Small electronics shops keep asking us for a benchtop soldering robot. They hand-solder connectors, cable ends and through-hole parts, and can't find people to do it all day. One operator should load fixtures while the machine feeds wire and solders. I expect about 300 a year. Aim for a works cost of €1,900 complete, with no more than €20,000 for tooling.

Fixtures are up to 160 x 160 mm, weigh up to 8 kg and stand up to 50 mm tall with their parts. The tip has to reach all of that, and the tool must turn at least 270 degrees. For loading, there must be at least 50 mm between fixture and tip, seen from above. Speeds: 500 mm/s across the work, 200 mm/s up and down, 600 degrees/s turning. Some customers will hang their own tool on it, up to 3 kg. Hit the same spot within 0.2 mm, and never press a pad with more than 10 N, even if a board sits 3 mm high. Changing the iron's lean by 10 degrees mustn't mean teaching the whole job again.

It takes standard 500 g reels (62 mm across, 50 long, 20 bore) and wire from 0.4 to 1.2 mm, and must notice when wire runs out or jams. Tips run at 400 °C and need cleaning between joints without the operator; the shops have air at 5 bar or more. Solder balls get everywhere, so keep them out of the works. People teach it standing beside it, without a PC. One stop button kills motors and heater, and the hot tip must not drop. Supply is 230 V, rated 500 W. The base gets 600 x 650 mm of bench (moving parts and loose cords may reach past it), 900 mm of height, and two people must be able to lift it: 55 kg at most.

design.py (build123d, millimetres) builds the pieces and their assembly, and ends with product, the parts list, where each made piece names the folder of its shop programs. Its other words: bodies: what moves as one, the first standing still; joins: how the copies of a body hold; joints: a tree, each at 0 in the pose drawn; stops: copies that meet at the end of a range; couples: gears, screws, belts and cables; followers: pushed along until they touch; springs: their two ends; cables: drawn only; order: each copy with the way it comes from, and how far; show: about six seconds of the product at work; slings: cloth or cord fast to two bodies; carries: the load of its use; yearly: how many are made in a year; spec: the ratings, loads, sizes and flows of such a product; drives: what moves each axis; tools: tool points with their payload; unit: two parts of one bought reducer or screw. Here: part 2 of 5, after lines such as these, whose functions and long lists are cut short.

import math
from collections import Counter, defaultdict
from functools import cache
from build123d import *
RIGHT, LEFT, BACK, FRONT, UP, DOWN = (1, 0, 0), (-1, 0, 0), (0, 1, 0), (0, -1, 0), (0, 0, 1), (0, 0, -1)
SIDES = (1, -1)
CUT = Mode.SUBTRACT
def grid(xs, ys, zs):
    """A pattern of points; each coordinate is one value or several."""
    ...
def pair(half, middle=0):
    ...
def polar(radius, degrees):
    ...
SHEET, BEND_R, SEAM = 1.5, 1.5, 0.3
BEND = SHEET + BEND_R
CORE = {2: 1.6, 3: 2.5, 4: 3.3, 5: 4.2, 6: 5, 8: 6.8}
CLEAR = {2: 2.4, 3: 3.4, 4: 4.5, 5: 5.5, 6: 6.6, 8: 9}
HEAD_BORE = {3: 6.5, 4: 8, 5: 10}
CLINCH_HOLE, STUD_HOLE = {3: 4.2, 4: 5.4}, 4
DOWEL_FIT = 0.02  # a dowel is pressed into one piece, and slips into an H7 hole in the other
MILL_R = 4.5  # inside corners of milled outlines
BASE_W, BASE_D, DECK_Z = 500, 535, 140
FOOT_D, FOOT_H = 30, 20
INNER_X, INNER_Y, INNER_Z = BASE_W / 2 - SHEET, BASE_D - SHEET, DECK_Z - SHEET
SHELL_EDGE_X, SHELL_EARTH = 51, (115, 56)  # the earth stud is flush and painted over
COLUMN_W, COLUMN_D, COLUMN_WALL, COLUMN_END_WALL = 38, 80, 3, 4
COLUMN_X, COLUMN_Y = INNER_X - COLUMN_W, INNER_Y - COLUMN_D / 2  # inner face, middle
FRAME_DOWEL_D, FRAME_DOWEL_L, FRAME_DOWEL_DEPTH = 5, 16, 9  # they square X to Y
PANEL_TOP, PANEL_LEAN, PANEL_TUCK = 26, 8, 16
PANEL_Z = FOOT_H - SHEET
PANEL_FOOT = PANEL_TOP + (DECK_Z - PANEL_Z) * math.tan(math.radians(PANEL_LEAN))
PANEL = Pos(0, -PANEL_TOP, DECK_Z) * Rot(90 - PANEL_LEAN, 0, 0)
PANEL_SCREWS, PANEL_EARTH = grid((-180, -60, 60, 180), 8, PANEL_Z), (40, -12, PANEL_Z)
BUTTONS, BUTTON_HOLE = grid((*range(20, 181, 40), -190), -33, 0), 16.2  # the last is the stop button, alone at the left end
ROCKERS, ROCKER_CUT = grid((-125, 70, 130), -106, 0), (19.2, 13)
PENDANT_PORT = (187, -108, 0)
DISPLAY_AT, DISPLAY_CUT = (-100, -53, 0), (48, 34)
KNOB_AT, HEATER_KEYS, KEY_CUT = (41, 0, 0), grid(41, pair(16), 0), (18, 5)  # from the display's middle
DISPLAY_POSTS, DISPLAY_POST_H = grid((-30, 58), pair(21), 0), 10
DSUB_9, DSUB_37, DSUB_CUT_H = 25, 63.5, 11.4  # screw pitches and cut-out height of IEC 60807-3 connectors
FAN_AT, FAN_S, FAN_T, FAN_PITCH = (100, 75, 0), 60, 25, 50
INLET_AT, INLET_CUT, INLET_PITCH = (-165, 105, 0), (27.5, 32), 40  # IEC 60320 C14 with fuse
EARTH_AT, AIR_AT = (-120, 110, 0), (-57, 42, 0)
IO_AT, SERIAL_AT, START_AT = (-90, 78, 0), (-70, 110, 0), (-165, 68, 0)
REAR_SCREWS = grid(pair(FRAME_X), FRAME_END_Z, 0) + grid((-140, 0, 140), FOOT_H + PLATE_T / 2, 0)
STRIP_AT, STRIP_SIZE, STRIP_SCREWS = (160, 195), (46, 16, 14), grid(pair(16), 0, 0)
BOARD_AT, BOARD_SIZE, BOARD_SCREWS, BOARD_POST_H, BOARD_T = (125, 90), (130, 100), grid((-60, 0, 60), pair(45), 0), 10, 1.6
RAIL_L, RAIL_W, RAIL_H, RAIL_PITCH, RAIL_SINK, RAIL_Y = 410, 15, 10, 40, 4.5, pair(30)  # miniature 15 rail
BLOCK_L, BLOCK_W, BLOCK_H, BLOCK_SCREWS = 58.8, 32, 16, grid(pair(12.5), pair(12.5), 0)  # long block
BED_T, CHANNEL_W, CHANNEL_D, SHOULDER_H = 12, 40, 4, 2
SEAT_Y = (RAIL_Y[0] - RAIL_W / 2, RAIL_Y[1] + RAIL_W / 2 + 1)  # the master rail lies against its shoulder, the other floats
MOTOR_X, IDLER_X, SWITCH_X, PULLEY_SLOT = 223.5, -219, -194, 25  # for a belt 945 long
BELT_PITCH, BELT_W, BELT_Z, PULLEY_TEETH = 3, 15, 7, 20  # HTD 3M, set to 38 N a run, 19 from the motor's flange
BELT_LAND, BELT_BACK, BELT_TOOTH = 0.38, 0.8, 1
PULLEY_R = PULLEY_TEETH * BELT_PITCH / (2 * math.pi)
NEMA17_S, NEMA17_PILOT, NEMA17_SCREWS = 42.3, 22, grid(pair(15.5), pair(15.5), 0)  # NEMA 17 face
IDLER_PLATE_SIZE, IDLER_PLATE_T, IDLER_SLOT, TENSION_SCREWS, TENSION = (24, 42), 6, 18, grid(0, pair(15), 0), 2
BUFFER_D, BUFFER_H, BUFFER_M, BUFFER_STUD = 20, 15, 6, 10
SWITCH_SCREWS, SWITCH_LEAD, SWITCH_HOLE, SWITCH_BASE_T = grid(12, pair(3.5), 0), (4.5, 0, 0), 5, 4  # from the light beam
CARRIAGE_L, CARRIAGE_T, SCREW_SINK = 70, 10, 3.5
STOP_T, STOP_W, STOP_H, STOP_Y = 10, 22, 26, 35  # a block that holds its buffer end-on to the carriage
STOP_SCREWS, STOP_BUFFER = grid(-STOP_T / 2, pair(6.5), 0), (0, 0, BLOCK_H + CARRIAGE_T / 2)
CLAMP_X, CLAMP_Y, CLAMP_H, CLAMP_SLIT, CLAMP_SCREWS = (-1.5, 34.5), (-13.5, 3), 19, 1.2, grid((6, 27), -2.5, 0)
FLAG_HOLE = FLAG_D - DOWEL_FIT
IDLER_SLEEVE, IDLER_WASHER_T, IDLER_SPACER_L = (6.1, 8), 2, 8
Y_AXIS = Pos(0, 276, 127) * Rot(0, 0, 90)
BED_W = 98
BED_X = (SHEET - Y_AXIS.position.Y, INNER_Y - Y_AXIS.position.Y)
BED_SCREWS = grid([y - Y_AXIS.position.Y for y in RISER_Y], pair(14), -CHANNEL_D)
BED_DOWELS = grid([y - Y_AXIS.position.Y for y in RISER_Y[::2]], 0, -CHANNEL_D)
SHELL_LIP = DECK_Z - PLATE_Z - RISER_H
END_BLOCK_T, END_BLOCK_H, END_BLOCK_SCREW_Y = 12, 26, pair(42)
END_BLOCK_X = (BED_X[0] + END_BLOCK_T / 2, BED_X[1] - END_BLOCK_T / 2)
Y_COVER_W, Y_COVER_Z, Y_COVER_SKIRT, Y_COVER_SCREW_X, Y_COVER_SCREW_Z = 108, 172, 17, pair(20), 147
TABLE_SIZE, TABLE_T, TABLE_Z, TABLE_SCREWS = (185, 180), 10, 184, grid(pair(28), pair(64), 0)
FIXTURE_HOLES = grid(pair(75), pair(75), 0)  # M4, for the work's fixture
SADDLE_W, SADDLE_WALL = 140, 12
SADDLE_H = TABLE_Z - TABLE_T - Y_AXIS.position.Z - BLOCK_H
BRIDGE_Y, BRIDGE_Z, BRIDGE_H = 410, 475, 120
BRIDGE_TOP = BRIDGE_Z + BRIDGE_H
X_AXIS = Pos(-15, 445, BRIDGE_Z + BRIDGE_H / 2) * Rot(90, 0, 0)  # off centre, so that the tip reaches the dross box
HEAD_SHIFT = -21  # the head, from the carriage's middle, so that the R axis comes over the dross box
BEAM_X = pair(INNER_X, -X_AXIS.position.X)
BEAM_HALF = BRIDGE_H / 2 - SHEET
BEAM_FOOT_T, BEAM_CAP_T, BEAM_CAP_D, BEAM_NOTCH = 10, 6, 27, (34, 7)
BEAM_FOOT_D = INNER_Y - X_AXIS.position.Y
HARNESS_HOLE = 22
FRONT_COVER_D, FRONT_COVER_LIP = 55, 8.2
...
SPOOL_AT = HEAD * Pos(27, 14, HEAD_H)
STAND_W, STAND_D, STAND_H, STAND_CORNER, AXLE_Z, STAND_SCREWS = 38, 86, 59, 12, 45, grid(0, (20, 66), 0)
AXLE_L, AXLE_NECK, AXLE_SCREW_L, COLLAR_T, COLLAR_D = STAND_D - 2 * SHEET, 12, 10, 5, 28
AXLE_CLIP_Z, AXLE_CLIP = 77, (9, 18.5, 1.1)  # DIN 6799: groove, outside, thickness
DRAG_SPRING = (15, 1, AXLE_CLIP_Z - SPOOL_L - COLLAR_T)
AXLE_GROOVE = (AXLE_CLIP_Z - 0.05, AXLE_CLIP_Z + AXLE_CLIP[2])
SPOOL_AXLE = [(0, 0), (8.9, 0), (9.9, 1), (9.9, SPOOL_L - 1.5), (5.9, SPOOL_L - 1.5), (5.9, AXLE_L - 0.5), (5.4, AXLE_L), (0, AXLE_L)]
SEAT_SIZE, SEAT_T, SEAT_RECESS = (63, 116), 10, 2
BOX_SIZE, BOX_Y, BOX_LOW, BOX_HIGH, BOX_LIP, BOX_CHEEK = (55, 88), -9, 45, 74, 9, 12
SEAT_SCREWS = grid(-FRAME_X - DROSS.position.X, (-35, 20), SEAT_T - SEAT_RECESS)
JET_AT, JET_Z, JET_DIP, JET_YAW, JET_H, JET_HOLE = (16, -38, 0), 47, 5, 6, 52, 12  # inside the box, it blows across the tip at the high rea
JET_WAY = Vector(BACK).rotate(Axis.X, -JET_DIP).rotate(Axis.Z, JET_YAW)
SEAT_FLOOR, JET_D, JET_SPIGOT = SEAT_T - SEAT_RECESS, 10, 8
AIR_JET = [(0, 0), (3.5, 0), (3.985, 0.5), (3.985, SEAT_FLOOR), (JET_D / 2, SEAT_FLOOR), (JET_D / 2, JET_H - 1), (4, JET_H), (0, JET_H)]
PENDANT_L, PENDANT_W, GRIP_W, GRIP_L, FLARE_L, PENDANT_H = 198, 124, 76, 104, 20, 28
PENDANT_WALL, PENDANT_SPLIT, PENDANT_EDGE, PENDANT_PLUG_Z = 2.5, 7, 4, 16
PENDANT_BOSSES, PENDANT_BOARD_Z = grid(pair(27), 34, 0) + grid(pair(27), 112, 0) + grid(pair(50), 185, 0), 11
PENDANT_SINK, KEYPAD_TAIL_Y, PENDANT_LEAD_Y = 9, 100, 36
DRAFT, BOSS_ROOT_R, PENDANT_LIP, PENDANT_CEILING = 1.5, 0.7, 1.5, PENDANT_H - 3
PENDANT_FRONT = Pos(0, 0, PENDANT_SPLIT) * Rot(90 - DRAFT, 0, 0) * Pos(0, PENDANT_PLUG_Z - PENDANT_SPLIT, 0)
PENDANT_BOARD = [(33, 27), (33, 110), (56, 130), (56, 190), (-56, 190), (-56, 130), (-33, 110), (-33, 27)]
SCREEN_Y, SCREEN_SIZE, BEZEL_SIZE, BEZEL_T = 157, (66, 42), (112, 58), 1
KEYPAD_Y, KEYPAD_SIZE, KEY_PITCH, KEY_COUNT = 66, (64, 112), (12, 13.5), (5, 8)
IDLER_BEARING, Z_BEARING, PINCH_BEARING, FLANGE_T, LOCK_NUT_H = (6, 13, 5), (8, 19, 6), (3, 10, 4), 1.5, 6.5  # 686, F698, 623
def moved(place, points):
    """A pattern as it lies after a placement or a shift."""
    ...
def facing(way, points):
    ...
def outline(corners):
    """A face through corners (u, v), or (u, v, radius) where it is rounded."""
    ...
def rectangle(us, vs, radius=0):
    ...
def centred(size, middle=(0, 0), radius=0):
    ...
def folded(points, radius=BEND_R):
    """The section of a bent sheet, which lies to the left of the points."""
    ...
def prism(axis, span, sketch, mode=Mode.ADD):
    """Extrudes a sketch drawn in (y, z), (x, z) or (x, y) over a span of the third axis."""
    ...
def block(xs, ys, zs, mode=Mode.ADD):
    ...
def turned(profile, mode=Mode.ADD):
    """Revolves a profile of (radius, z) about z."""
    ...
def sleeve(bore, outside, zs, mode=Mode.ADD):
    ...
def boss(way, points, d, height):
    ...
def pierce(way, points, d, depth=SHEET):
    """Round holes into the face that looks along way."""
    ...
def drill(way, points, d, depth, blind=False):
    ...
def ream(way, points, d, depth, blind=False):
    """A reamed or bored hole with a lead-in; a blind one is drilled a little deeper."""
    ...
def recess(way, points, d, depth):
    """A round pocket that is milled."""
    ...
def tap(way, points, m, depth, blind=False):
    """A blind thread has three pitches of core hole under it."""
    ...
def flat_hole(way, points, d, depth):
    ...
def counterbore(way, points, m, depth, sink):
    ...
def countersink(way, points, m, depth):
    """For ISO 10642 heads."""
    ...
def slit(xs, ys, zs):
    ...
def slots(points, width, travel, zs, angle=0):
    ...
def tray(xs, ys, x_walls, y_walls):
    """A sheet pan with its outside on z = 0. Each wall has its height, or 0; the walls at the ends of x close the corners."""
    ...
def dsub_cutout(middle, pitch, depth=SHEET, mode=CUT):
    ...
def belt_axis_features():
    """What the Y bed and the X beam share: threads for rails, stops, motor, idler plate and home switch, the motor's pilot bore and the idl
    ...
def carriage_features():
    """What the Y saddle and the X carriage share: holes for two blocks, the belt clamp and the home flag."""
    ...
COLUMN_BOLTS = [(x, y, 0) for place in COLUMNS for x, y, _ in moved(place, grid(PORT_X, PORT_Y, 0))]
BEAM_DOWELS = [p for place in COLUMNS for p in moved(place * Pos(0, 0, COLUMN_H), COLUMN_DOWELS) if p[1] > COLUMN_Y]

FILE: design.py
def make_front_panel():
    """In the plane of its face: z out of it, y up the slope."""
    lean = math.radians(PANEL_LEAN)
    slope = (DECK_Z - PANEL_Z) / math.cos(lean)

    def on_panel(corners):
        return [p[1:] for p in moved(PANEL.inverse(), [(0, y, z) for y, z in corners])]

    out, cheek = BASE_W / 2, (BEND + SHEET) / math.cos(lean)
    with BuildPart() as panel:
        prism("x", pair(out - BEND), folded(on_panel([(-SEAM, DECK_Z), (-PANEL_TOP, DECK_Z), (-PANEL_FOOT, PANEL_Z), (PANEL_TUCK, PANEL_Z)])))
        prism("y", (BEND + 1 - slope, -BEND), folded([(out, -BEND - 2 * SHEET), (out, 0), (-out, 0), (-out, -BEND - 2 * SHEET)]))
        for x in (-out, out - SHEET):
            prism("x", (x, x + SHEET), outline(on_panel([(-SEAM, DECK_Z), (cheek - PANEL_TOP, DECK_Z), (cheek - PANEL_FOOT, PANEL_Z), (-SEAM, PANEL_Z)])))
        pierce(UP, BUTTONS, BUTTON_HOLE)
        for middle, size in [(at, ROCKER_CUT) for at in ROCKERS] + [(DISPLAY_AT, DISPLAY_CUT)] + [(at, KEY_CUT) for at in moved(DISPLAY_AT, HEATER_KEYS)]:
            prism("z", (-SHEET, 0), centred(size, middle), CUT)
        pierce(UP, moved(DISPLAY_AT, [KNOB_AT]), 8)
        pierce(UP, moved(DISPLAY_AT, DISPLAY_POSTS), CLINCH_HOLE[3])
        dsub_cutout(PENDANT_PORT, DSUB_9)
        for points, d in ((PANEL_SCREWS, CLEAR[4]), ([PANEL_EARTH], STUD_HOLE)):
            pierce((0, -math.cos(lean), -math.sin(lean)), moved(PANEL.inverse(), points), d)
    return panel.part


def make_rear_panel():
    with BuildPart() as panel:
        prism("z", (-SHEET, 0), rectangle(pair(INNER_X - SEAM), (FOOT_H, INNER_Z - SEAM), 2))
        for side in SIDES:  # room for the shells' lips
            block(pair(SHEET, side * (SHELL_EDGE_X + SHEET / 2)), (DECK_Z - SHELL_LIP - 1, DECK_Z), (-SHEET, 0), CUT)
        pierce(UP, REAR_SCREWS + moved(FAN_AT, grid(pair(FAN_PITCH / 2), pair(FAN_PITCH / 2), 0)), CLEAR[4])
        for row in range(-21, 22, 7):  # fan grille
            slots(moved(FAN_AT, [(0, row, 0)]), 4.5, 2 * round(math.sqrt(26 ** 2 - row ** 2)), (-SHEET, 0))
        prism("z", (-SHEET, 0), centred(INLET_CUT, INLET_AT, 1), CUT)
        pierce(UP, moved(INLET_AT, grid(pair(INLET_PITCH / 2), 0, 0)), CLINCH_HOLE[3])
        pierce(UP, [EARTH_AT], STUD_HOLE)
        pierce(UP, [AIR_AT], 12.2)
        pierce(UP, [START_AT], BUTTON_HOLE)
        dsub_cutout(IO_AT, DSUB_37)
        dsub_cutout(SERIAL_AT, DSUB_9)
    return panel.part


# ---------------------------------------------------------------- belt axes

def make_y_bed():
    with BuildPart() as bed:
        prism("z", (-BED_T, SHOULDER_H), rectangle(BED_X, pair(BED_W / 2)))
        block(BED_X, SEAT_Y, (0, SHOULDER_H), CUT)
        block(BED_X, pair(CHANNEL_W / 2), (-CHANNEL_D, 0), CUT)
        for end in ((BED_X[0], -RAIL_L / 2), (RAIL_L / 2, BED_X[1])):  # the shoulders end with the rails
            block(end, pair(BED_W / 2), (0, SHOULDER_H), CUT)
        belt_axis_features()
        slots([((MOTOR_X + BED_X[1]) / 2, 0)], PULLEY_SLOT, BED_X[1] - MOTOR_X, (-BED_T, 0))  # the motor comes out to the rear with its pulley
        ream(UP, BED_DOWELS, FRAME_DOWEL_D - DOWEL_FIT, BED_T - CHANNEL_D)
        counterbore(UP, BED_SCREWS, 5, BED_T - CHANNEL_D, 4)
        tap(UP, grid(END_BLOCK_X, END_BLOCK_SCREW_Y, 0), 4, BED_T)
    return bed.part


def make_end_block():
    with BuildPart() as end:
        prism("z", (0, END_BLOCK_H), centred((END_BLOCK_T, BED_W)))
        drill(UP, grid(0, END_BLOCK_SCREW_Y, END_BLOCK_H), CLEAR[4], END_BLOCK_H)
        tap(RIGHT, grid(END_BLOCK_T / 2, Y_COVER_SCREW_X, Y_COVER_SCREW_Z - Y_AXIS.position.Z), 4, END_BLOCK_T)
    return end.part


def make_y_cover():
    """Its top is z = 0; the saddle reaches out under the skirts."""
    end = Y_COVER_Z - DECK_Z - SEAM
    pan = tray((0, BASE_D), pair(Y_COVER_W / 2), (end, end), (Y_COVER_SKIRT, Y_COVER_SKIRT))
    with BuildPart() as cover:
        add(Plane((0, 0, 0), x_dir=BACK, z_dir=DOWN) * pan)
        for way, y in ((FRONT, 0), (BACK, BASE_D)):
            pierce(way, grid(Y_COVER_SCREW_X, y, Y_COVER_SCREW_Z - Y_COVER_Z), CLEAR[4])
    return cover.part


def make_saddle():
    with BuildPart() as saddle:
        prism("z", (0, SADDLE_H), centred((CARRIAGE_L, SADDLE_W)))
        block(pair(CARRIAGE_L / 2), pair(SADDLE_W / 2 - SADDLE_WALL), (CARRIAGE_T, SADDLE_H), CUT)
        carriage_features()
        tap(UP, moved((0, 0, SADDLE_H), TABLE_SCREWS), 5, 12, blind=True)
    return saddle.part


def make_table():
    with BuildPart() as table:
        prism("z", (-TABLE_T, 0), centred(TABLE_SIZE, radius=1))
        countersink(UP, TABLE_SCREWS, 5, TABLE_T)
        tap(UP, FIXTURE_HOLES, 4, TABLE_T)
    return table.part


def make_idler_plate():
    """Its boss carries the idler, and slides in the bed's slot to tension the belt."""
    web = BED_T - CHANNEL_D
    with BuildPart() as plate:
        prism("z", (-IDLER_PLATE_T, 0), centred(IDLER_PLATE_SIZE, radius=3))
        boss(UP, [(0, 0, 0)], IDLER_SLOT - 0.1, web)
        tap(UP, [(0, 0, web)], 6, web + IDLER_PLATE_T)
        slots(TENSION_SCREWS, CLEAR[4], 2 * TENSION, (-IDLER_PLATE_T, 0))
    return plate.part


def make_belt_clamp():
    """A row of holes at the belt's pitch, opened by a slit: the belt is pushed in edgewise, and the carriage shuts it in."""
    land, depth = BELT_LAND - PULLEY_R, BLOCK_H - BELT_Z + BELT_W / 2
    with BuildPart() as clamp:
        prism("z", (-CLAMP_H, 0), rectangle(CLAMP_X, CLAMP_Y))
        flat_hole(UP, grid(range(0, round(CLAMP_X[1]), BELT_PITCH), land, 0), 2.1, depth)
        slit(CLAMP_X, (land - CLAMP_SLIT, land), (-depth, 0))
        tap(UP, CLAMP_SCREWS, 3, 7, blind=True)
    return clamp.part


def make_stop_block():
    with BuildPart() as stop:
        block((-STOP_T, 0), pair(STOP_W / 2), (0, STOP_H))
        tap(RIGHT, [STOP_BUFFER], BUFFER_M, STOP_T)
        drill(UP, moved((0, 0, STOP_H), STOP_SCREWS), CLEAR[4], STOP_H)
    return stop.part


def make_idler_washer():
    with BuildPart() as washer:
        sleeve(*IDLER_SLEEVE, (0, IDLER_WASHER_T))
    return washer.part


def make_idler_spacer():
    with BuildPart() as spacer:
        sleeve(*IDLER_SLEEVE, (0, IDLER_SPACER_L))
    return spacer.part


def beam_section(stock=0):
    """In (y, z) of the axis: rail seats, belt channel, a foot for the columns and a cap for the covers."""
    half, channel = BEAM_HALF, CHANNEL_W / 2
    return outline([(-half, SHOULDER_H), (-half, -BEAM_FOOT_D), (BEAM_FOOT_T - half, -BEAM_FOOT_D), (BEAM_FOOT_T - half, -BED_T, 3), (half - BEAM_CAP_T, -BED_T, 3),
                    (half - BEAM_CAP_T, -BEAM_CAP_D), (half, -BEAM_CAP_D), (half, SHOULDER_H), (SEAT_Y[1] - stock, SHOULDER_H), (SEAT_Y[1] - stock, stock), (channel, stock),
                    (channel, -CHANNEL_D, 0.5), (-channel, -CHANNEL_D, 0.5), (-channel, stock), (SEAT_Y[0] + stock, stock), (SEAT_Y[0] + stock, SHOULDER_H)])


def make_x_beam():
    def on_beam(points):
        return moved(X_AXIS.inverse(), points)

    with BuildPart() as beam:
        prism("x", BEAM_X, beam_section())
        for x, inward in zip(BEAM_X, SIDES):  # a driver passes the cap to the column bolts; the shoulders end with the rails
            end, floor = x + inward * BEAM_NOTCH[0], BEAM_NOTCH[1] - BEAM_CAP_D
            prism("y", (0, BEAM_HALF), outline([(x, -BEAM_CAP_D), (end, -BEAM_CAP_D), (end, floor, 6.5), (x, floor)]), CUT)
            block((x, -inward * RAIL_L / 2), pair(BEAM_HALF), (0, SHOULDER_H), CUT)
            prism("y", pair(BEAM_HALF), outline([(x, -BEAM_FOOT_D), (x + inward * 2, -BEAM_FOOT_D), (x, 2 - BEAM_FOOT_D)]), CUT)  # clears the rear cover's bend
        belt_axis_features()
        drill(FRONT, on_beam(moved((0, 0, BRIDGE_Z + SHEET), COLUMN_BOLTS)), CLEAR[8], BEAM_FOOT_T)
        drill(FRONT, on_beam([(-COLUMN_X - COLUMN_W / 2, COLUMN_Y, BRIDGE_Z + SHEET)]), HARNESS_HOLE, BEAM_FOOT_T)
        ream(FRONT, on_beam(BEAM_DOWELS), FRAME_DOWEL_D - DOWEL_FIT, BEAM_FOOT_T)
        tap(FRONT, on_beam(moved((0, 0, SHEET), BOTTOM_SCREWS)), 4, 8, blind=True)
        tap(BACK, on_beam(grid(TOP_SCREW_X, TOP_SCREW_Y[0], BRIDGE_TOP - SHEET)), 4, 8, blind=True)
        tap(BACK, on_beam(grid(TOP_SCREW_X, TOP_SCREW_Y[1], BRIDGE_TOP - SHEET)), 4, BEAM_CAP_T)
        tap(DOWN, on_beam(moved((0, -SHEET, 0), BRIDGE_REAR_SCREWS)), 4, 8, blind=True)
        for side in SIDES:
            tap((side, 0, 0), on_beam(grid(side * INNER_X, END_SCREW_Y, END_SCREW_Z)), 4, 8, blind=True)
    return beam.part


def make_x_carriage():
    waist, (left, right) = CARRIAGE_L / 2, pair(ARM_W / 2, HEAD_SHIFT)
    half = [(waist, ARM_Y[0] - waist + right), (right, ARM_Y[0], 6.5), (right, ARM_Y[1]), (left, ARM_Y[1]), (left, ARM_Y[0]), (-waist, ARM_Y[0], 6.5)]
    with BuildPart() as carriage:
        prism("z", (0, ARM_H), outline(half + [(c[0], -c[1], *c[2:]) for c in half[::-1]]))
        block((left, waist), pair(ARM_Y[0]), (CARRIAGE_T, ARM_H), CUT)
        carriage_features()
        drill(UP, moved((HEAD_SHIFT, 0, ARM_H), ARM_SCREWS), CLEAR[5], ARM_H)
    return carriage.part


def make_bridge_front_cover():
    """From the middle of its face."""
    pan = tray(pair(BASE_W / 2), pair(BRIDGE_H / 2), (FRONT_COVER_D, FRONT_COVER_D), (FRONT_COVER_LIP, FRONT_COVER_LIP))
    with BuildPart() as cover:
        add(Plane((0, 0, 0), x_dir=RIGHT, z_dir=BACK) * pan)
        for side in SIDES:
            pierce((side, 0, 0), grid(side * BASE_W / 2, END_SCREW_Y - BRIDGE_Y, [z - X_AXIS.position.Z for z in END_SCREW_Z]), CLEAR[4])
    return cover.part


def bridge_strip(rear, screws):
    """With the front cover's lip it leaves the slot that the carriage runs in; rear is the right half of its rear edge."""
    front, lip = TOP_STRIP_Y[0], BRIDGE_Y + FRONT_COVER_LIP + SEAM
    half = [(TOP_SLOT_X, 0, 2)] + [(x, y - front) for x, y in [(TOP_SLOT_X, lip), (INNER_X - SEAM, lip), *rear]]
    prism("z", (-SHEET, 0), outline(half + [(-c[0], *c[1:]) for c in half[::-1]]))
    pierce(UP, [(x, y - front, 0) for x, y, _ in screws], CLEAR[4])


def make_bridge_top_strip():
    with BuildPart() as strip:
        bridge_strip([(INNER_X - SEAM, TOP_STRIP_Y[1])], grid(TOP_SCREW_X, TOP_SCREW_Y[0], 0))
    return strip.part


def make_bridge_bottom_strip():
    """Keeps fingers from the belt; it is notched round the columns."""
    x, y = COLUMN_X - SEAM, COLUMN_Y - COLUMN_D / 2 - SEAM
    with BuildPart() as strip:
        bridge_strip([(INNER_X - SEAM, y), (x, y), (x, TOP_STRIP_Y[1])], BOTTOM_SCREWS)
    return strip.part


def make_bridge_rear_cover():
    """From the middle of its upper rear edge."""
    ends, corner = BASE_D - BRIDGE_Y - FRONT_COVER_D - SEAM, (0, -BASE_D, -BRIDGE_TOP)
    pan = tray(pair(BASE_W / 2), (-BRIDGE_H, 0), (ends, ends), (0, BASE_D - TOP_STRIP_Y[1] - SEAM))
    with BuildPart() as cover:
        add(Plane.XZ * pan)
        pierce(UP, moved(corner, grid(TOP_SCREW_X, TOP_SCREW_Y[1], BRIDGE_TOP)), CLEAR[4])
        pierce(BACK, moved(corner, BRIDGE_REAR_SCREWS), CLEAR[4])
        pierce(UP, moved(corner, [BRIDGE_GROMMET]), GROMMET_HOLE)
        pierce(UP, [(x, y - BASE_D, 0) for x, y, _ in moved(CHAIN_AT, CHAIN_SCREWS)], CLINCH_HOLE[4])
    return cover.part

# ---------------------------------------------------------------- head and Z axis

def make_back_plate():
    """Its front face is y = 0."""
    def on_face(place, points):
        return moved(Pos(0, -BACK_Y, 0) * place, points)

    with BuildPart() as plate:
        prism("y", (0, BACK_T), rectangle(pair(HEAD_IN), (HEAD_FLOOR_T, HEAD_H - HEAD_ROOF_T)))
        prism("y", (0, BACK_T), rectangle(BACK_WINDOW_X, BACK_WINDOW_Z, 6.5), CUT)
        tap(FRONT, on_face(Z_RAIL, grid(Z_RAIL_SCREW_X, 0, 0)) + on_face(Z_SWITCH, SWITCH_SCREWS), 3, BACK_T)
        tap(FRONT, [(x, 0, z) for x, _, z in moved(HEAD_STRIP, STRIP_SCREWS) + REAR_TAB_SCREWS], 3, BACK_T)
        drill(FRONT, on_face(Z_SWITCH, [SWITCH_LEAD]), SWITCH_HOLE, BACK_T)
        tap(FRONT, on_face(Z_STOP, STOP_SCREWS), 4, BACK_T)
        tap(FRONT, [(x, 0, y + X_AXIS.position.Z - HEAD.position.Z) for x, y, _ in ARM_SCREWS], 5, BACK_T)
        counterbore(BACK, moved((SCREW_X, 0, 0), grid(BRACKET_SCREW_X, BACK_T, BRACKET_SCREW_Z)), 4, BACK_T, 4.5)
        ream(BACK, moved((SCREW_X, 0, 0), grid(BRACKET_DOWEL_X, BACK_T, BRACKET_SCREW_Z)), BRACKET_DOWEL_D - DOWEL_FIT, BACK_T)
        ream(DOWN, moved((0, -BACK_Y, 0), FLOOR_DOWELS), BRACKET_DOWEL_D - DOWEL_FIT, FLOOR_DOWEL_DEPTH, blind=True)
        for side, z in zip(SIDES, (HEAD_H - HEAD_ROOF_T, HEAD_FLOOR_T)):
            tap((side, 0, 0), grid(side * HEAD_IN, BACK_T / 2, HEAD_SCREW_Z), 3, 6, blind=True)
            tap((0, 0, side), grid(HEAD_END_SCREW_X, BACK_T / 2, z), 4, 9, blind=True)
    return plate.part


def head_plan(rear, play=0.1):
    half, front, radius = HEAD_IN - play, HEAD_FRONT + SHEET + play, HEAD_R - SHEET
    return outline([(-half, front, radius), (half, front, radius), (half, rear), (-half, rear)])


def make_head_floor():
    """It slips onto two dowels in the back plate, and stands clear of the R shaft, which runs in its two bearings alone."""
    with BuildPart() as floor:
        prism("z", (0, HEAD_FLOOR_T), head_plan(HEAD_BACK, SEAM))
        prism("z", (HEAD_FLOOR_T - NUT_WELL_DEPTH, HEAD_FLOOR_T), centred(NUT_WELL, (SCREW_X, SCREW_Y), 8), CUT)
        drill(UP, [(0, 0, HEAD_FLOOR_T)], FLOOR_HOLE, HEAD_FLOOR_T)
        ream(UP, FLOOR_DOWELS, BRACKET_DOWEL_D + FLOOR_DOWEL_PLAY, HEAD_FLOOR_T)
        drill(UP, grid(HEAD_END_SCREW_X, BACK_Y + BACK_T / 2, HEAD_FLOOR_T), CLEAR[4], HEAD_FLOOR_T)
    return floor.part


def make_head_roof():
    with BuildPart() as roof:
        prism("z", (-HEAD_ROOF_T, 0), head_plan(HEAD_REAR - SHEET))
        countersink(UP, grid(HEAD_END_SCREW_X, BACK_Y + BACK_T / 2, 0), 4, HEAD_ROOF_T)
        tap(UP, [(x, y, 0) for x, y, _ in moved(HEAD.inverse() * SPOOL_AT, STAND_SCREWS)], 4, HEAD_ROOF_T)
        tap(BACK, moved((0, -SHEET, -HEAD_H), REAR_TOP_SCREWS), 3, 6, blind=True)
    return roof.part


def make_head_cover():
    half = HEAD_W / 2
    with BuildPart() as cover:
        prism("z", (0, HEAD_H), folded([(-half, HEAD_DOOR_Y), (-half, HEAD_FRONT), (half, HEAD_FRONT), (half, HEAD_REAR)], HEAD_R - SHEET))
        block(pair(half), (HEAD_BACK + 1, HEAD_REAR), (0, HEAD_REAR_Z), CUT)
        pierce(RIGHT, grid(half, BACK_Y + BACK_T / 2, HEAD_SCREW_Z), CLEAR[3])
        pierce(RIGHT, moved(FEEDER_AT, FEEDER_MOUNTS), CLINCH_HOLE[4])
        pierce(RIGHT, [FEED_GROMMET], SMALL_GROMMET_HOLE)
        pierce(RIGHT, [IRON_SOCKET], BUTTON_HOLE)
        pierce(LEFT, [SPARE_SOCKET], BUTTON_HOLE)
    return cover.part


def make_head_side_cover():
    """Closes the rest of the head's left side; its outside is x = 0."""
    front, step = HEAD_DOOR_Y + SEAM, HEAD_BACK + 1
    with BuildPart() as cover:
        prism("x", (0, SHEET), outline([(front, 0), (step, 0), (step, HEAD_REAR_Z), (HEAD_REAR, HEAD_REAR_Z), (HEAD_REAR, HEAD_H), (front, HEAD_H)]))
        pierce(LEFT, grid(0, BACK_Y + BACK_T / 2, HEAD_SCREW_Z), CLEAR[3])
    return cover.part


def make_head_rear_cover():
    """Its outside is y = 0."""
    tab, shift = HEAD_BACK + SHEET - HEAD_REAR, (0, -HEAD_REAR, 0)
    with BuildPart() as cover:
        prism("x", pair(HEAD_IN - SEAM), folded([(tab, HEAD_REAR_Z - REAR_TAB), (tab, HEAD_REAR_Z), (0, HEAD_REAR_Z), (0, HEAD_H)]))
        pierce(BACK, moved(shift, REAR_TAB_SCREWS + REAR_TOP_SCREWS), CLEAR[3])
        pierce(BACK, moved(shift, [HEAD_GROMMET]), GROMMET_HOLE)
        pierce(BACK, moved(shift, CHAIN_ARM_SCREWS), CLINCH_HOLE[4])
    return cover.part


def make_chain_arm():
    """From its outer corner; the chain's moving end lies on it, and a notch lets the last link dip."""
    corner = Pos(0, -HEAD_REAR, -CHAIN_ARM_Z)
    with BuildPart() as arm:
        prism("x", CHAIN_ARM_X, folded([(CHAIN_ARM_Y - HEAD_REAR, 0), (0, 0), (0, -28)]))
        block((CHAIN_NOTCH_X, CHAIN_ARM_X[1]), (CHAIN_NOTCH_Y - HEAD_REAR, CHAIN_ARM_Y - HEAD_REAR), (-SHEET, 0), CUT)
        pierce(FRONT, moved(corner, CHAIN_ARM_SCREWS), CLEAR[4])
        pierce(UP, moved(corner * HEAD.inverse() * CHAIN_TOP_END * Pos(0, 0, -CHAIN_BAR), CHAIN_SCREWS), CLINCH_HOLE[4])
    return arm.part


def bracket_foot(z):
    """Screws and dowels to the back plate."""
    rear = BACK_Y - SCREW_Y
    tap(BACK, grid(BRACKET_SCREW_X, rear, z), 4, 8, blind=True)
    ream(BACK, grid(BRACKET_DOWEL_X, rear, z), BRACKET_DOWEL_D, BRACKET_DOWEL_L - BACK_T + 1, blind=True)


def make_screw_support():
    """Holds the ball screw's two flanged bearings in one H7 bore, between their flanges."""
    with BuildPart() as support:
        prism("z", (0, SUPPORT_T), rectangle(pair(SUPPORT_W / 2), (-16, BACK_Y - SCREW_Y), 1))
        ream(UP, [(0, 0, SUPPORT_T)], Z_BEARING[1], SUPPORT_T)
        bracket_foot(SUPPORT_T / 2)
    return support.part


def make_z_spacer():
    """Fills the gap between the inner rings, so that the lock nut clamps a solid stack and not the balls."""
    with BuildPart() as spacer:
        sleeve(*Z_SPACER[:2], (0, Z_SPACER[2]))
    return spacer.part


def make_z_motor_bracket():
    with BuildPart() as bracket:
        prism("z", (0, BRACKET_T), rectangle(pair(BRACKET_W / 2), (-BRACKET_W / 2, BACK_Y - SCREW_Y), 1))
        ream(UP, [(0, 0, BRACKET_T)], NEMA17_PILOT + 0.1, BRACKET_T)
        drill(UP, moved((0, 0, BRACKET_T), NEMA17_SCREWS), CLEAR[3], BRACKET_T)
        bracket_foot(BRACKET_T / 2)
        tap(FRONT, moved(Pos(-SCREW_X, Z_CHAIN_BAR - SCREW_Y, -BRACKET_Z) * Z_CHAIN, Z_CHAIN_SCREWS), 3, 7, blind=True)
    return bracket.part


def make_z_slide():
    """From its lower rear edge."""
    corner = Pos(0, -SLIDE_Y, -SHELF_Z)
    with BuildPart() as slide:
        prism("y", (-CARRIAGE_T, 0), rectangle(SLIDE_X, (0, SLIDE_H), 1))
        counterbore(FRONT, moved(corner * Z_BLOCK * Pos(0, 0, BLOCK_H + CARRIAGE_T), BLOCK_SCREWS), 3, CARRIAGE_T, SCREW_SINK)
        ream(FRONT, moved(corner * Z_SWITCH, [(0, 0, BLOCK_H + CARRIAGE_T)]), FLAG_HOLE, CARRIAGE_T)
        tap(DOWN, grid(SLIDE_SCREW_X, -CARRIAGE_T / 2, 0), 5, 10, blind=True)
    return slide.part


def make_z_shelf():
    """Carries the ball nut and the R unit, and passes the Z chain on its right; its top is z = 0."""
    nose, left, ear, rear = HOUSING_S / 2 + 1, R_STOP_X - 4.5, pair(21, SCREW_X), SCREW_Y + 17
    with BuildPart() as shelf:
        prism("z", (-SHELF_T, 0), outline([(left, -nose, 3), (nose, -nose, 3), (nose, 50, 6.5), (ear[1], 50, 3), (ear[1], rear, 3), (ear[0], rear, 3),
                                           (ear[0], SLIDE_Y, 6.5), (SLIDE_X[0], SLIDE_Y, 1), (SLIDE_X[0], 58, 3), (left, 24, 10)]))
        recess(UP, [(0, 0, 0)], HOUSING_BORE + 0.05, R_PILOT)
        recess(DOWN, [(*SHELF_BUFFER[:2], -SHELF_T)], BUFFER_D + 1, SHELF_T + SHELF_BUFFER[2])
        drill(UP, [(0, 0, -R_PILOT)], R_CAP_HOLE, SHELF_T - R_PILOT)
        tap(UP, HOUSING_SCREWS + moved((SCREW_X, SCREW_Y), NUT_SCREWS), 4, SHELF_T)
        ream(UP, [(SCREW_X, SCREW_Y, 0)], NUT_D + 0.1, SHELF_T)
        ream(UP, [(R_STOP_X, 0, 0)], R_PIN_D - DOWEL_FIT, SHELF_T)
        drill(UP, grid(SLIDE_SCREW_X, SLIDE_Y - CARRIAGE_T / 2, 0), CLEAR[5], SHELF_T)
        tap(UP, [(*SHELF_BUFFER[:2], 0)], BUFFER_M, -SHELF_BUFFER[2])
    return shelf.part


def make_spring(outside, wire, length):  # the room that the coils take
    with BuildPart() as spring:
        sleeve(outside - 2 * wire, outside, (0, length))
    return spring.part


def make_pinch_spring():
    return make_spring(*PINCH_SPRING)


def make_float_spring():
    return make_spring(*FLOAT_SPRING)


def make_jam_spring():
    return make_spring(*JAM_SPRING)


def make_drag_spring():
    return make_spring(*DRAG_SPRING)


# ---------------------------------------------------------------- R axis

def make_r_housing():
    """The bearings slip into its H7 bore, and are held between shelf and motor plate. A lug takes the Z chain's end."""
    screws = moved(Pos(0, Z_CHAIN_BAR, -SHELF_Z) * Z_CHAIN_END, Z_CHAIN_SCREWS)
    side, face, (low, high) = HOUSING_S / 2, screws[0][1], CHAIN_LUG_Z
    with BuildPart() as housing:
        prism("z", (0, HOUSING_H), centred((HOUSING_S, HOUSING_S)))
        prism("y", (face, face + CHAIN_LUG_T), outline([(0, 0), (side, 0), (side, low, 6.5), (CHAIN_LUG_X, low, 1), (CHAIN_LUG_X, high, 1), (side, high, 6.5), (side, HOUSING_H), (0, HOUSING_H)]))
        ream(UP, [(0, 0, HOUSING_H)], HOUSING_BORE, HOUSING_H)
        drill(UP, moved((0, 0, HOUSING_H), HOUSING_SCREWS), CLEAR[4], HOUSING_H)
        tap(FRONT, screws, 3, CHAIN_LUG_T)
    return housing.part


def make_r_spacer():
    """Spreads the outer rings, so that the motor plate clamps them and the bearings have no end play."""
    with BuildPart() as spacer:
        sleeve(*R_SPACER[:2], (0, R_SPACER[2]))
    return spacer.part


def make_r_inner_spacer():
    """Stands between the inner rings, so that the lock nut clamps a solid stack and not the balls."""
    with BuildPart() as spacer:
        sleeve(*R_INNER_SPACER[:2], (0, R_SPACER_L))
    return spacer.part


def make_r_shaft():
    with BuildPart() as shaft:
        turned(R_SHAFT)
        boss(UP, [(0, 0, R_SEAT_Z[0])], R_SEAT_D, R_SEAT_Z[1] - R_SEAT_Z[0])
        block((-SHAFT_D, R_FLAT_X), pair(SHAFT_D), R_FLAT_Z, CUT)
        for side, z in zip(SIDES, (R_STOP_Z, CLAMP_PIN_Z)):
            ream((side, 0, 0), [(side * SHAFT_D / 2, 0, z)], R_PIN_D - DOWEL_FIT, SHAFT_D)
    return shaft.part


def make_r_motor_plate():
    """Also the cap of the upper bearing."""
    edge, side, wing = HOUSING_S / 2, R_POST_X[1] + 1, R_POST_Y[1] + 1
    (left, right), (front, rear) = (pair(23, round(v)) for v in R_MOTOR_AT)
    with BuildPart() as plate:
        prism("z", (0, R_PLATE_T), outline([(-edge, -edge, 2), (side, -edge, 2), (side, wing, 2), (right, wing, MILL_R), (right, rear, 2), (left, rear, 2), (left, front, 2), (-edge, front, MILL_R)]))
        drill(UP, [(0, 0, R_PLATE_T)], R_CAP_HOLE, R_PLATE_T)
        drill(UP, moved((0, 0, R_PLATE_T), HOUSING_SCREWS), CLEAR[4], R_PLATE_T)
        drill(UP, moved((0, 0, R_PLATE_T), R_POST_SCREWS), CLEAR[3], R_PLATE_T)
        slots([R_MOTOR_AT], NEMA17_PILOT + 0.4, TENSION, (0, R_PLATE_T), 90)
        slots(moved(R_MOTOR_AT, NEMA17_SCREWS), CLEAR[3], TENSION, (0, R_PLATE_T), 90)
    return plate.part


def make_r_switch_post():
    place, thick = Pos(0, 0, -R_PLATE_Z - R_PLATE_T) * R_SWITCH, R_POST_X[1] - R_POST_X[0]
    with BuildPart() as post:
        prism("z", (0, R_POST_H), rectangle(R_POST_X, R_POST_Y))
        tap(LEFT, moved(place, SWITCH_SCREWS), 3, thick)
        drill(LEFT, moved(place, [SWITCH_LEAD]), SWITCH_HOLE, thick)
        tap(DOWN, R_POST_SCREWS, 3, 7, blind=True)
    return post.part


def make_r_vane():
    """A half disc: the switch knows on which side of home the shaft stands. Its set screw bears on the shaft's flat."""
    with BuildPart() as vane:
        with BuildSketch():
            Circle(VANE_R)
            Rectangle(2 * VANE_R, VANE_R, align=(Align.CENTER, Align.MAX), mode=CUT)
            Circle(VANE_HUB_D / 2 + 0.5)
            fillet([v for v in vertices() if abs(v.Y) < 0.01 and abs(v.X) < VANE_R - 1], 3.5)
        extrude(amount=-VANE_T)
        boss(DOWN, [(0, 0, 0)], VANE_HUB_D, VANE_H)
        ream(DOWN, [(0, 0, -VANE_H)], 8, VANE_H)
        tap(LEFT, [(-VANE_HUB_D / 2, 0, VANE_SCREW_Z)], 3, 5)
    return vane.part


# ---------------------------------------------------------------- soldering head

def pinch(points, m, slit_y, rear, sink=0):
    """Screws from the front that draw a slit shut."""
    drill(FRONT, points, CLEAR[m], slit_y - points[0][1], blind=True)
    if sink:
        flat_hole(FRONT, points, HEAD_BORE[m], sink)
    tap(BACK, [(x, rear, z) for x, _, z in points], m, rear - slit_y)


def make_shaft_clamp():
    """A cross pin sets its height and angle on the shaft, and its tongue keeps the arc plate level."""
    with BuildPart() as clamp:
        prism("y", CLAMP_BLOCK_Y, rectangle(CLAMP_BLOCK_X, CLAMP_BLOCK_Z, 1))
        with BuildSketch(Plane.XZ.offset(-ARC_Y)):
            with Locations((sum(ARC_SCREW_X) / 2, TIP_Z + ARC_MID)):
                SlotCenterToCenter(ARC_SCREW_X[1] - ARC_SCREW_X[0], GROOVE_W - ARC_PLAY)
        extrude(amount=-TONGUE_H)
        ream(UP, [(0, 0, CLAMP_BLOCK_Z[1])], SHAFT_D, CLAMP_BLOCK_Z[1] - CLAMP_BLOCK_Z[0])
        ream(LEFT, [(CLAMP_BLOCK_X[0], 0, CLAMP_PIN_Z)], R_PIN_D, -CLAMP_BLOCK_X[0])
        drill(RIGHT, [(CLAMP_BLOCK_X[1], 0, CLAMP_PIN_Z)], CLEAR[3], CLAMP_BLOCK_X[1])  # for a drift
        slit((0, CLAMP_BLOCK_X[1]), pair(SLIT / 2), CLAMP_BLOCK_Z)
        pinch([PINCH_AT], 4, 0, CLAMP_BLOCK_Y[1], 4)
        tap(BACK, moved((0, TONGUE_H, 0), ARC_SCREWS), 4, 8.5, blind=True)
    return clamp.part


def make_arc_plate():
    """About the tip's point. The curved slot sets the iron's lean; the straight groove sets the tip's distance from the R axis."""
    first, last = ARC_SCREW_X[0] - TIP_X_RANGE[1], ARC_SCREW_X[1] - TIP_X_RANGE[0]
    with BuildPart() as plate:
        with BuildSketch():
            Circle(ARC_R[1])
            Circle(ARC_R[0], mode=CUT)
            Polygon((0, 0), *[polar(2 * ARC_R[1], a) for a in ARC_ANGLES], align=None, mode=Mode.INTERSECT)
            fillet(vertices(), 4)
            SlotArc(Edge.make_circle(ARC_MID, start_angle=ARC_SLOT[0], end_angle=ARC_SLOT[1]), TILT_DOWEL_D + ARC_PLAY, mode=CUT)
        extrude(amount=-ARC_T)
        for width, depth in ((GROOVE_W, GROOVE_DEPTH), (CLEAR[4], ARC_T)):
            slots([((first + last) / 2, ARC_MID)], width, last - first, (-depth, 0))
    return plate.part


def make_float_base():
    """Two dowels guide it in the arc's slot. It is cranked round the float's block; its lug and its web stop the holder."""
    front, seat, web = ARC_Y - FLOAT_HEAD_T, HOLDER_Y[1] + FLOAT_BLOCK_H, HOLDER_EAR[1] + FLOAT_TRAVEL
    with BuildPart() as base:
        block(FLOAT_BASE_X, (front, ARC_Y), (web, ARC_R[1]))
        block(FLOAT_BASE_X, (front, seat), (web, web + FLOAT_WEB_T))
        block(FLOAT_BASE_X, (seat, seat + FLOAT_BASE_T), (FLOAT_LUG_Z[0], web + FLOAT_WEB_T))
        block(FLOAT_BASE_X, (FLOAT_LUG_Y, seat), FLOAT_LUG_Z)
        counterbore(BACK, moved(FLOAT_BLOCK * Pos(0, 0, FLOAT_BLOCK_H + FLOAT_BASE_T), FLOAT_SCREWS), 3, FLOAT_BASE_T, FLOAT_SINK)
        tap(BACK, TILT_SCREWS, 4, FLOAT_HEAD_T)
        ream(BACK, TILT_DOWELS, TILT_DOWEL_D - DOWEL_FIT, FLOAT_HEAD_T)
    return base.part


def make_iron_holder():
    """Carries the float's rail on its back, and the spring in its ear."""
    rear = HOLDER_Y[1]
    lower, upper = moved(FLOAT_RAIL, grid(FLOAT_RAIL_SCREW_X, 0, 0))
    with BuildPart() as holder:
        block(HOLDER_X, HOLDER_Y, HOLDER_Z)
        block(HOLDER_X, (rear - HOLDER_EAR[0], rear), (HOLDER_Z[1], HOLDER_EAR[1]))
        block(HOLDER_X, (FLOAT_LUG_Y - 0.5, rear), FLOAT_LUG_Z, CUT)
        ream(DOWN, [(0, 0, HOLDER_Z[0])], IRON_D, HOLDER_Z[1] - HOLDER_Z[0])
        slit((0, HOLDER_X[1]), pair(SLIT / 2), HOLDER_Z)
        pinch(HOLDER_PINCH, 4, 0, rear, 4)
        tap(BACK, [lower], 3, 6, blind=True)
        tap(BACK, [upper], 3, HOLDER_EAR[0])
        flat_hole(UP, [FLOAT_SPRING_AT], FLOAT_SPRING[0] + 0.5, FLOAT_SPRING[2] - FLOAT_TRAVEL)
    return holder.part


def make_needle_arm():
    """Clamps round the iron and holds the needle's rod; about the iron's axis."""
    with BuildPart() as arm:
        with BuildSketch():
            add(rectangle(ARM_X, pair(ARM_BAR / 2), 1))
            Circle(ARM_RING / 2)
            fillet([v for v in vertices() if abs(abs(v.Y) - ARM_BAR / 2) < 0.01 and abs(v.X) < ARM_RING / 2], 3.5)
        extrude(amount=ARM_T)
        ream(UP, [(0, 0, ARM_T)], IRON_D, ARM_T)
        ream(UP, [(ROD_X, 0, ARM_T)], ROD_D, ARM_T)
        slit((0, ARM_X[1]), pair(SLIT / 2), (0, ARM_T))
        pinch([(ARM_PINCH_X, -ARM_BAR / 2, ARM_T / 2)], 3, 0, ARM_BAR / 2)
        tap(FRONT, [(ROD_X, -ARM_BAR / 2, ARM_T / 2)], 3, ARM_BAR)
    return arm.part


def make_needle_rod():
    with BuildPart() as rod:
        turned(NEEDLE_ROD)
    return rod.part


def make_swivel_block():
    width, ys, height = SWIVEL_SIZE
    with BuildPart() as swivel:
        prism("z", pair(height / 2), rectangle(pair(width / 2), ys, 1))
        ream(UP, [(0, 0, height / 2)], ROD_D, height)
        tap(FRONT, [(0, ys[0], 0)], 3, ys[1] - ys[0])
    return swivel.part


def make_swivel_link():
    with BuildPart() as link:
        with BuildSketch():
            with Locations((LINK_SPAN.length / 2, 0)):
                SlotCenterToCenter(LINK_SPAN.length, SWIVEL_SIZE[0])
            with Locations((0, 0), (LINK_SPAN.length, 0)):
                Circle(CLEAR[3] / 2, mode=CUT)
        extrude(amount=SHEET)
    return link.part


def make_needle_holder():
    with BuildPart() as holder:
        turned(NEEDLE_HOLDER)
        tap(UP, [(0, 0, NEEDLE_HOLDER[6][1])], 4, TUBE_THREAD, blind=True)
    return holder.part


# ---------------------------------------------------------------- wire feeder and spool

def make_feeder_box():
    pan = tray(FEEDER_Y, FEEDER_Z, (FEEDER_D, FEEDER_D), (FEEDER_D, FEEDER_D))
    with BuildPart() as box:
        add(Plane.YZ.offset(-FEEDER_D) * pan)
        pierce(LEFT, FEEDER_MOUNTS, CLEAR[4])
        for way, z in zip((DOWN, UP), FEEDER_Z):
            pierce(way, grid(-FEEDER_T / 2, FEEDER_SCREW_Y, z), CLEAR[3])
        pierce(BACK, [FEEDER_GROMMET], SMALL_GROMMET_HOLE)
        pierce(BACK, [FEEDER_CLIP.position], CLINCH_HOLE[3])
    return box.part


def make_feeder_body():
    zs = (FEEDER_Z[0] + SHEET, FEEDER_Z[1] - SHEET)
    with BuildPart() as body:
        block((-FEEDER_T, 0), (FEEDER_Y[0] + SHEET + SEAM, FEEDER_Y[1] - SHEET - SEAM), zs)
        for ys, lug in zip((LUG_Y, UPPER_LUG_Y, LUG_Y), (INLET_LUG_Z, *OUTLET_LUG_Z)):
            block((0, LUG_H), ys, lug)
        block((0, LEVER_STOP_H), LEVER_STOP_Y, LEVER_STOP_Z)
        prism("x", (0, JAM_PAD_H), outline([(LUG_Y[0], zs[0]), (JAM_PAD_Y[1], zs[0]), (JAM_PAD_Y[1], DOG_Z - JAM_TRAVEL), (JAM_PAD_Y[0], DOG_Z - JAM_TRAVEL),
                                            (JAM_PAD_Y[0], OUTLET_LUG_Z[1][1], 3.5), (LUG_Y[0], OUTLET_LUG_Z[1][1])]))
        ream(LEFT, [(-FEEDER_T, 0, 0)], NEMA17_PILOT + 0.1, FEEDER_T)
        counterbore(RIGHT, FEED_MOTOR_SCREWS, 3, FEEDER_T, SCREW_SINK)
        tap(RIGHT, [(0, *LEVER_PIVOT), (0, *WIRE_SENSOR_SCREW[1:]), *GUARD_POSTS], 3, FEEDER_T)
        tap(RIGHT, moved(JAM_SWITCH_AT, JAM_SWITCH_SCREWS), 2, 5, blind=True)
        drill(RIGHT, [FEEDER_LEAD_HOLE], FEEDER_LEAD_D, FEEDER_T)
        tap(UP, [(WIRE_X, WIRE_Y, INLET_LUG_Z[1])], 5, INLET_LUG_Z[1] - INLET_LUG_Z[0])
        ream(DOWN, [(WIRE_X, WIRE_Y, zs[0])], GUIDE_BORE, OUTLET_LUG_Z[0][1] - zs[0])
        tap(BACK, [(PINCH_SPRING_AT[0], LUG_Y[1], PINCH_SPRING_AT[2])], 3, LUG_Y[1] - LUG_Y[0])
        for way, z in zip((DOWN, UP), zs):
            tap(way, grid(-FEEDER_T / 2, FEEDER_SCREW_Y, z), 3, 6, blind=True)
    return body.part


def make_pinch_lever():
    """A spring under the thumb screw presses its roller on the wire; a finger on its tail opens the rollers."""
    (py, pz), (near, far, top) = LEVER_PIVOT, LEVER_TAIL
    with BuildPart() as lever:
        prism("x", LEVER_X, outline([(py - 4, pz - 4, 3), (py + 4, pz - 4, 3), (py + 4, pz + 4, 3), (far, 4, 10), (far, top, 2), (near, top, 2), (near, 9, MILL_R),
                                     (PINCH_Y - 4, 3, 3), (PINCH_Y - 4, -3, 3)]))
        for at, d in (((PINCH_Y, 0), 5), (LEVER_PIVOT, 6.5)):
            boss(RIGHT, [(LEVER_X[1], *at)], d, PIVOT_L - LEVER_X[1])
        tap(RIGHT, [(PIVOT_L, PINCH_Y, 0)], 3, PIVOT_L - LEVER_X[0])
        ream(RIGHT, [(PIVOT_L, py, pz)], PIVOT_D, PIVOT_L - LEVER_X[0])
        drill(BACK, [PINCH_SPRING_AT], 4.3, far - near)
    return lever.part

def make_drive_roller():
    """Involute teeth bite the wire."""
    pitch_r, pressure = ROLLER_MODULE * ROLLER_TEETH / 2, math.radians(20)
    base_r = pitch_r * math.cos(pressure)

    def flank(radius, side):
        angle = math.acos(min(base_r / radius, 1))
        return polar(radius, side * math.degrees(math.pi / 2 / ROLLER_TEETH - math.tan(pressure) + pressure + math.tan(angle) - angle))

    radii = (pitch_r - 1.25 * ROLLER_MODULE, base_r + 0.1, pitch_r, ROLLER_D / 2 + 0.1)
    gap = outline([flank(r, -1) for r in radii] + [flank(r, 1) for r in radii[::-1]])
    with BuildPart() as roller:
        turned(DRIVE_ROLLER)
        with BuildSketch(Plane.XY.offset(ROLLER_Z[0])):
            with PolarLocations(0, ROLLER_TEETH):
                add(gap)
        extrude(amount=ROLLER_Z[1] - ROLLER_Z[0], mode=CUT)
        tap(RIGHT, [(ROLLER_HUB / 2, 0, ROLLER_SCREW_Z)], 3, 5)
    return roller.part


def make_pinch_roller():
    with BuildPart() as roller:
        turned(PINCH_ROLLER)
    return roller.part


def make_inlet_guide():
    with BuildPart() as guide:
        turned(INLET_GUIDE)
    return guide.part


def make_outlet_guide():
    with BuildPart() as guide:
        turned(OUTLET_GUIDE)
        tap(DOWN, [(0, 0, OUTLET_GUIDE[0][1])], 4, TUBE_THREAD, blind=True)
    return guide.part


def make_jam_dog():
    with BuildPart() as dog:
        sleeve(GUIDE_BORE, DOG_D, (0, DOG_T))
        tap(RIGHT, [(DOG_D / 2, 0, DOG_T / 2)], 3, 5.5)
    return dog.part


def make_feeder_guard():
    with BuildPart() as guard:
        prism("x", (0, GUARD_T), rectangle(GUARD_Y, GUARD_Z, 3))
        pierce(LEFT, GUARD_POSTS, CLEAR[3], GUARD_T)
    return guard.part


def make_spool_stand():
    """With its thumb screws eased, the axle lifts out of the slots."""
    half = STAND_W / 2
    with BuildPart() as stand:
        prism("x", pair(half), folded([(0, STAND_H), (0, 0), (STAND_D, 0), (STAND_D, STAND_H)]))
        prism("y", (0, STAND_D), outline([(-half, 0), (half, 0), (half, STAND_H - STAND_CORNER, 6), (half - STAND_CORNER, STAND_H, 6),
                                          (STAND_CORNER - half, STAND_H, 6), (-half, STAND_H - STAND_CORNER, 6)]), Mode.INTERSECT)
        pierce(FRONT, [(0, 0, AXLE_Z)], CLEAR[4], STAND_D)
        block(pair(CLEAR[4] / 2), (0, STAND_D), (AXLE_Z, STAND_H), CUT)
        pierce(DOWN, STAND_SCREWS, CLEAR[4])
    return stand.part


def make_spool_axle():
    """The reel slides off its thick end; collar and spring stay on its neck, behind a clip."""
    with BuildPart() as axle:
        turned(SPOOL_AXLE)
        sleeve(AXLE_CLIP[0], AXLE_NECK, AXLE_GROOVE, CUT)
        tap(DOWN, [(0, 0, 0)], 4, AXLE_SCREW_L, blind=True)
        tap(UP, [(0, 0, AXLE_L)], 4, AXLE_SCREW_L, blind=True)
    return axle.part


def make_drag_collar():
    with BuildPart() as collar:
        sleeve(AXLE_NECK, COLLAR_D, (0, COLLAR_T))
    return collar.part


# ---------------------------------------------------------------- tip cleaner

def make_dross_seat():
    with BuildPart() as seat:
        prism("z", (0, SEAT_T), centred(SEAT_SIZE, radius=2))
        prism("z", (SEAT_FLOOR, SEAT_T), centred([s + 0.6 for s in BOX_SIZE], (0, BOX_Y), 3.2), CUT)
        countersink(UP, SEAT_SCREWS, 4, SEAT_FLOOR)
        ream(UP, moved((0, 0, SEAT_FLOOR), [JET_AT]), JET_SPIGOT, SEAT_FLOOR)
        tap(RIGHT, [(SEAT_SIZE[0] / 2, JET_AT[1], SEAT_FLOOR / 2)], 4, SEAT_SIZE[0] / 2 - JET_AT[0] - 3)
    return seat.part


def make_dross_box():
    """The tip comes in over the low walls; the high ones, with their lips, catch the spray. It drops over the jet, and so seats one way only."""
    xs, ys = pair(BOX_SIZE[0] / 2), pair(BOX_SIZE[1] / 2)
    pan = tray(xs, ys, (BOX_HIGH - BEND, BOX_LOW), (BOX_LOW, BOX_HIGH - BEND))
    with BuildPart() as box:
        add(pan)
        prism("y", ys, folded([(xs[0] + BOX_LIP, BOX_HIGH), (xs[0], BOX_HIGH), (xs[0], BOX_LOW)]))
        prism("x", (xs[0] + BOX_LIP + SEAM, xs[1] - SHEET - SEAM), folded([(ys[1], BOX_LOW), (ys[1], BOX_HIGH), (ys[1] - BOX_LIP, BOX_HIGH)]))
        block((xs[0] + SHEET + SEAM, xs[0] + BOX_CHEEK), (ys[0], ys[0] + SHEET), (BOX_LOW, BOX_HIGH - BEND))
        pierce(DOWN, moved((0, -BOX_Y, 0), [JET_AT]), JET_D + 1)
    return box.part


def make_air_jet():
    """It is turned in its seat to aim it, and locked by a set screw."""
    with BuildPart() as jet:
        turned(AIR_JET)
        drill(DOWN, [(0, 0, 0)], CORE[5], JET_Z + 2, blind=True)
        tap(DOWN, [(0, 0, 0)], 5, 7, blind=True)
        drill(tuple(JET_WAY), [tuple(Vector(0, 0, JET_Z) + JET_WAY * 5.2)], 1.5, 4.5, blind=True)
    return jet.part


# ---------------------------------------------------------------- pendant

def pendant_plan(inset=0):
    grip, head, shift = GRIP_W / 2 - inset, PENDANT_W / 2 - inset, inset * math.tan(math.atan2((PENDANT_W - GRIP_W) / 2, FLARE_L) / 2)
    half = [(grip, inset, 8 - inset), (grip, GRIP_L + shift, 20 + inset), (head, GRIP_L + FLARE_L + shift, 12 - inset), (head, PENDANT_L - inset, 12 - inset)]
    return outline(half + [(-c[0], *c[1:]) for c in half[::-1]])


def pendant_form(inset, z):
    """The outside of a shell, or the room in it: drafted from the parting to z, and rounded there."""
    with BuildPart(mode=Mode.PRIVATE) as form:
        extrude(Plane.XY.offset(PENDANT_SPLIT) * pendant_plan(inset), amount=z - PENDANT_SPLIT, dir=UP)
        draft([f for f in form.faces() if abs(f.normal_at().Z) < 0.5], Plane.XY.offset(PENDANT_SPLIT), math.copysign(DRAFT, z - PENDANT_SPLIT))
        fillet([e for e in form.edges() if abs(e.center().Z - z) < 0.01], max(PENDANT_EDGE - inset, 1))
    return form.part


def pendant_rebate():
    """Room in the upper shell for the lip of the lower one."""
    with BuildPart(mode=Mode.PRIVATE) as rebate:
        prism("z", (PENDANT_SPLIT, PENDANT_SPLIT + PENDANT_LIP + 0.3), pendant_plan(PENDANT_WALL / 2 - 0.1))
    return rebate.part


def drafted(way, points, d, height, mode=Mode.ADD, angle=DRAFT):
    """A boss, or a cored hole, of diameter d at its free end."""
    with Locations(*facing(way, points)):
        Cone(d / 2 + height * math.tan(math.radians(angle)), d / 2, height, align=(Align.CENTER, Align.CENTER, Align.MIN), mode=mode)


def make_pendant_bottom():
    outside, room = pendant_form(0, 0), pendant_form(PENDANT_WALL, PENDANT_WALL)
    with BuildPart() as shell:
        add(outside)
        prism("z", (PENDANT_SPLIT, PENDANT_SPLIT + PENDANT_LIP), pendant_plan(PENDANT_WALL / 2 + 0.1))
        prism("z", (PENDANT_SPLIT, PENDANT_SPLIT + PENDANT_LIP), pendant_plan(PENDANT_WALL), CUT)
        add(room, mode=CUT)
        drafted(UP, PENDANT_BOSSES, 10, PENDANT_BOARD_Z)
        fillet(shell.edges(Select.NEW).filter_by_position(Axis.Z, *pair(0.01, PENDANT_WALL)), BOSS_ROOT_R)
        drafted(UP, PENDANT_BOSSES, HEAD_BORE[3], PENDANT_SINK, CUT)
        pierce(DOWN, PENDANT_BOSSES, CLEAR[3], PENDANT_BOARD_Z)
    return shell.part


def make_pendant_top():
    board = PENDANT_BOARD_Z + BOARD_T
    outside, room = pendant_form(0, PENDANT_H), pendant_form(PENDANT_WALL, PENDANT_CEILING)
    with BuildPart() as port:
        dsub_cutout((0, 0), DSUB_9, PENDANT_WALL + 1, Mode.ADD)
    with BuildPart() as shell:
        add(outside)
        add(room, mode=CUT)
        add(pendant_rebate(), mode=CUT)
        drafted(DOWN, moved((0, 0, PENDANT_CEILING), PENDANT_BOSSES), 5.8, PENDANT_CEILING - board)
        fillet(shell.edges(Select.LAST).group_by(Axis.Z)[-1], BOSS_ROOT_R)
        drafted(UP, moved((0, 0, board), PENDANT_BOSSES), 2.1, 11, CUT, 0.6)
        for size, y in ((BEZEL_SIZE, SCREEN_Y), (KEYPAD_SIZE, KEYPAD_Y)):
            prism("z", (PENDANT_H - BEZEL_T, PENDANT_H), centred([s + 0.6 for s in size], (0, y), 6), CUT)
        prism("z", (board, PENDANT_H), centred([s + 0.6 for s in SCREEN_SIZE], (0, SCREEN_Y)), CUT)
        prism("z", (board, PENDANT_H), centred((20, 3), (0, KEYPAD_TAIL_Y)), CUT)
        add(PENDANT_FRONT * Pos(0, 0, 0.5) * port.part, mode=CUT)
    return shell.part


def make_pendant_bezel():
    with BuildPart() as bezel:
        prism("z", (0, BEZEL_T), centred(BEZEL_SIZE, radius=6))
        prism("z", (0, BEZEL_T), centred([s + 0.4 for s in SCREEN_SIZE]), CUT)
    return bezel.part


def make_pendant_board():
    with BuildPart() as board:
        prism("z", (0, BOARD_T), outline(PENDANT_BOARD))
        pierce(DOWN, PENDANT_BOSSES, 3.2, BOARD_T)
    return board.part


def make_motion_board():
    with BuildPart() as board:
        prism("z", (0, BOARD_T), centred(BOARD_SIZE))
        pierce(DOWN, BOARD_SCREWS, 3.2, BOARD_T)
    return board.part
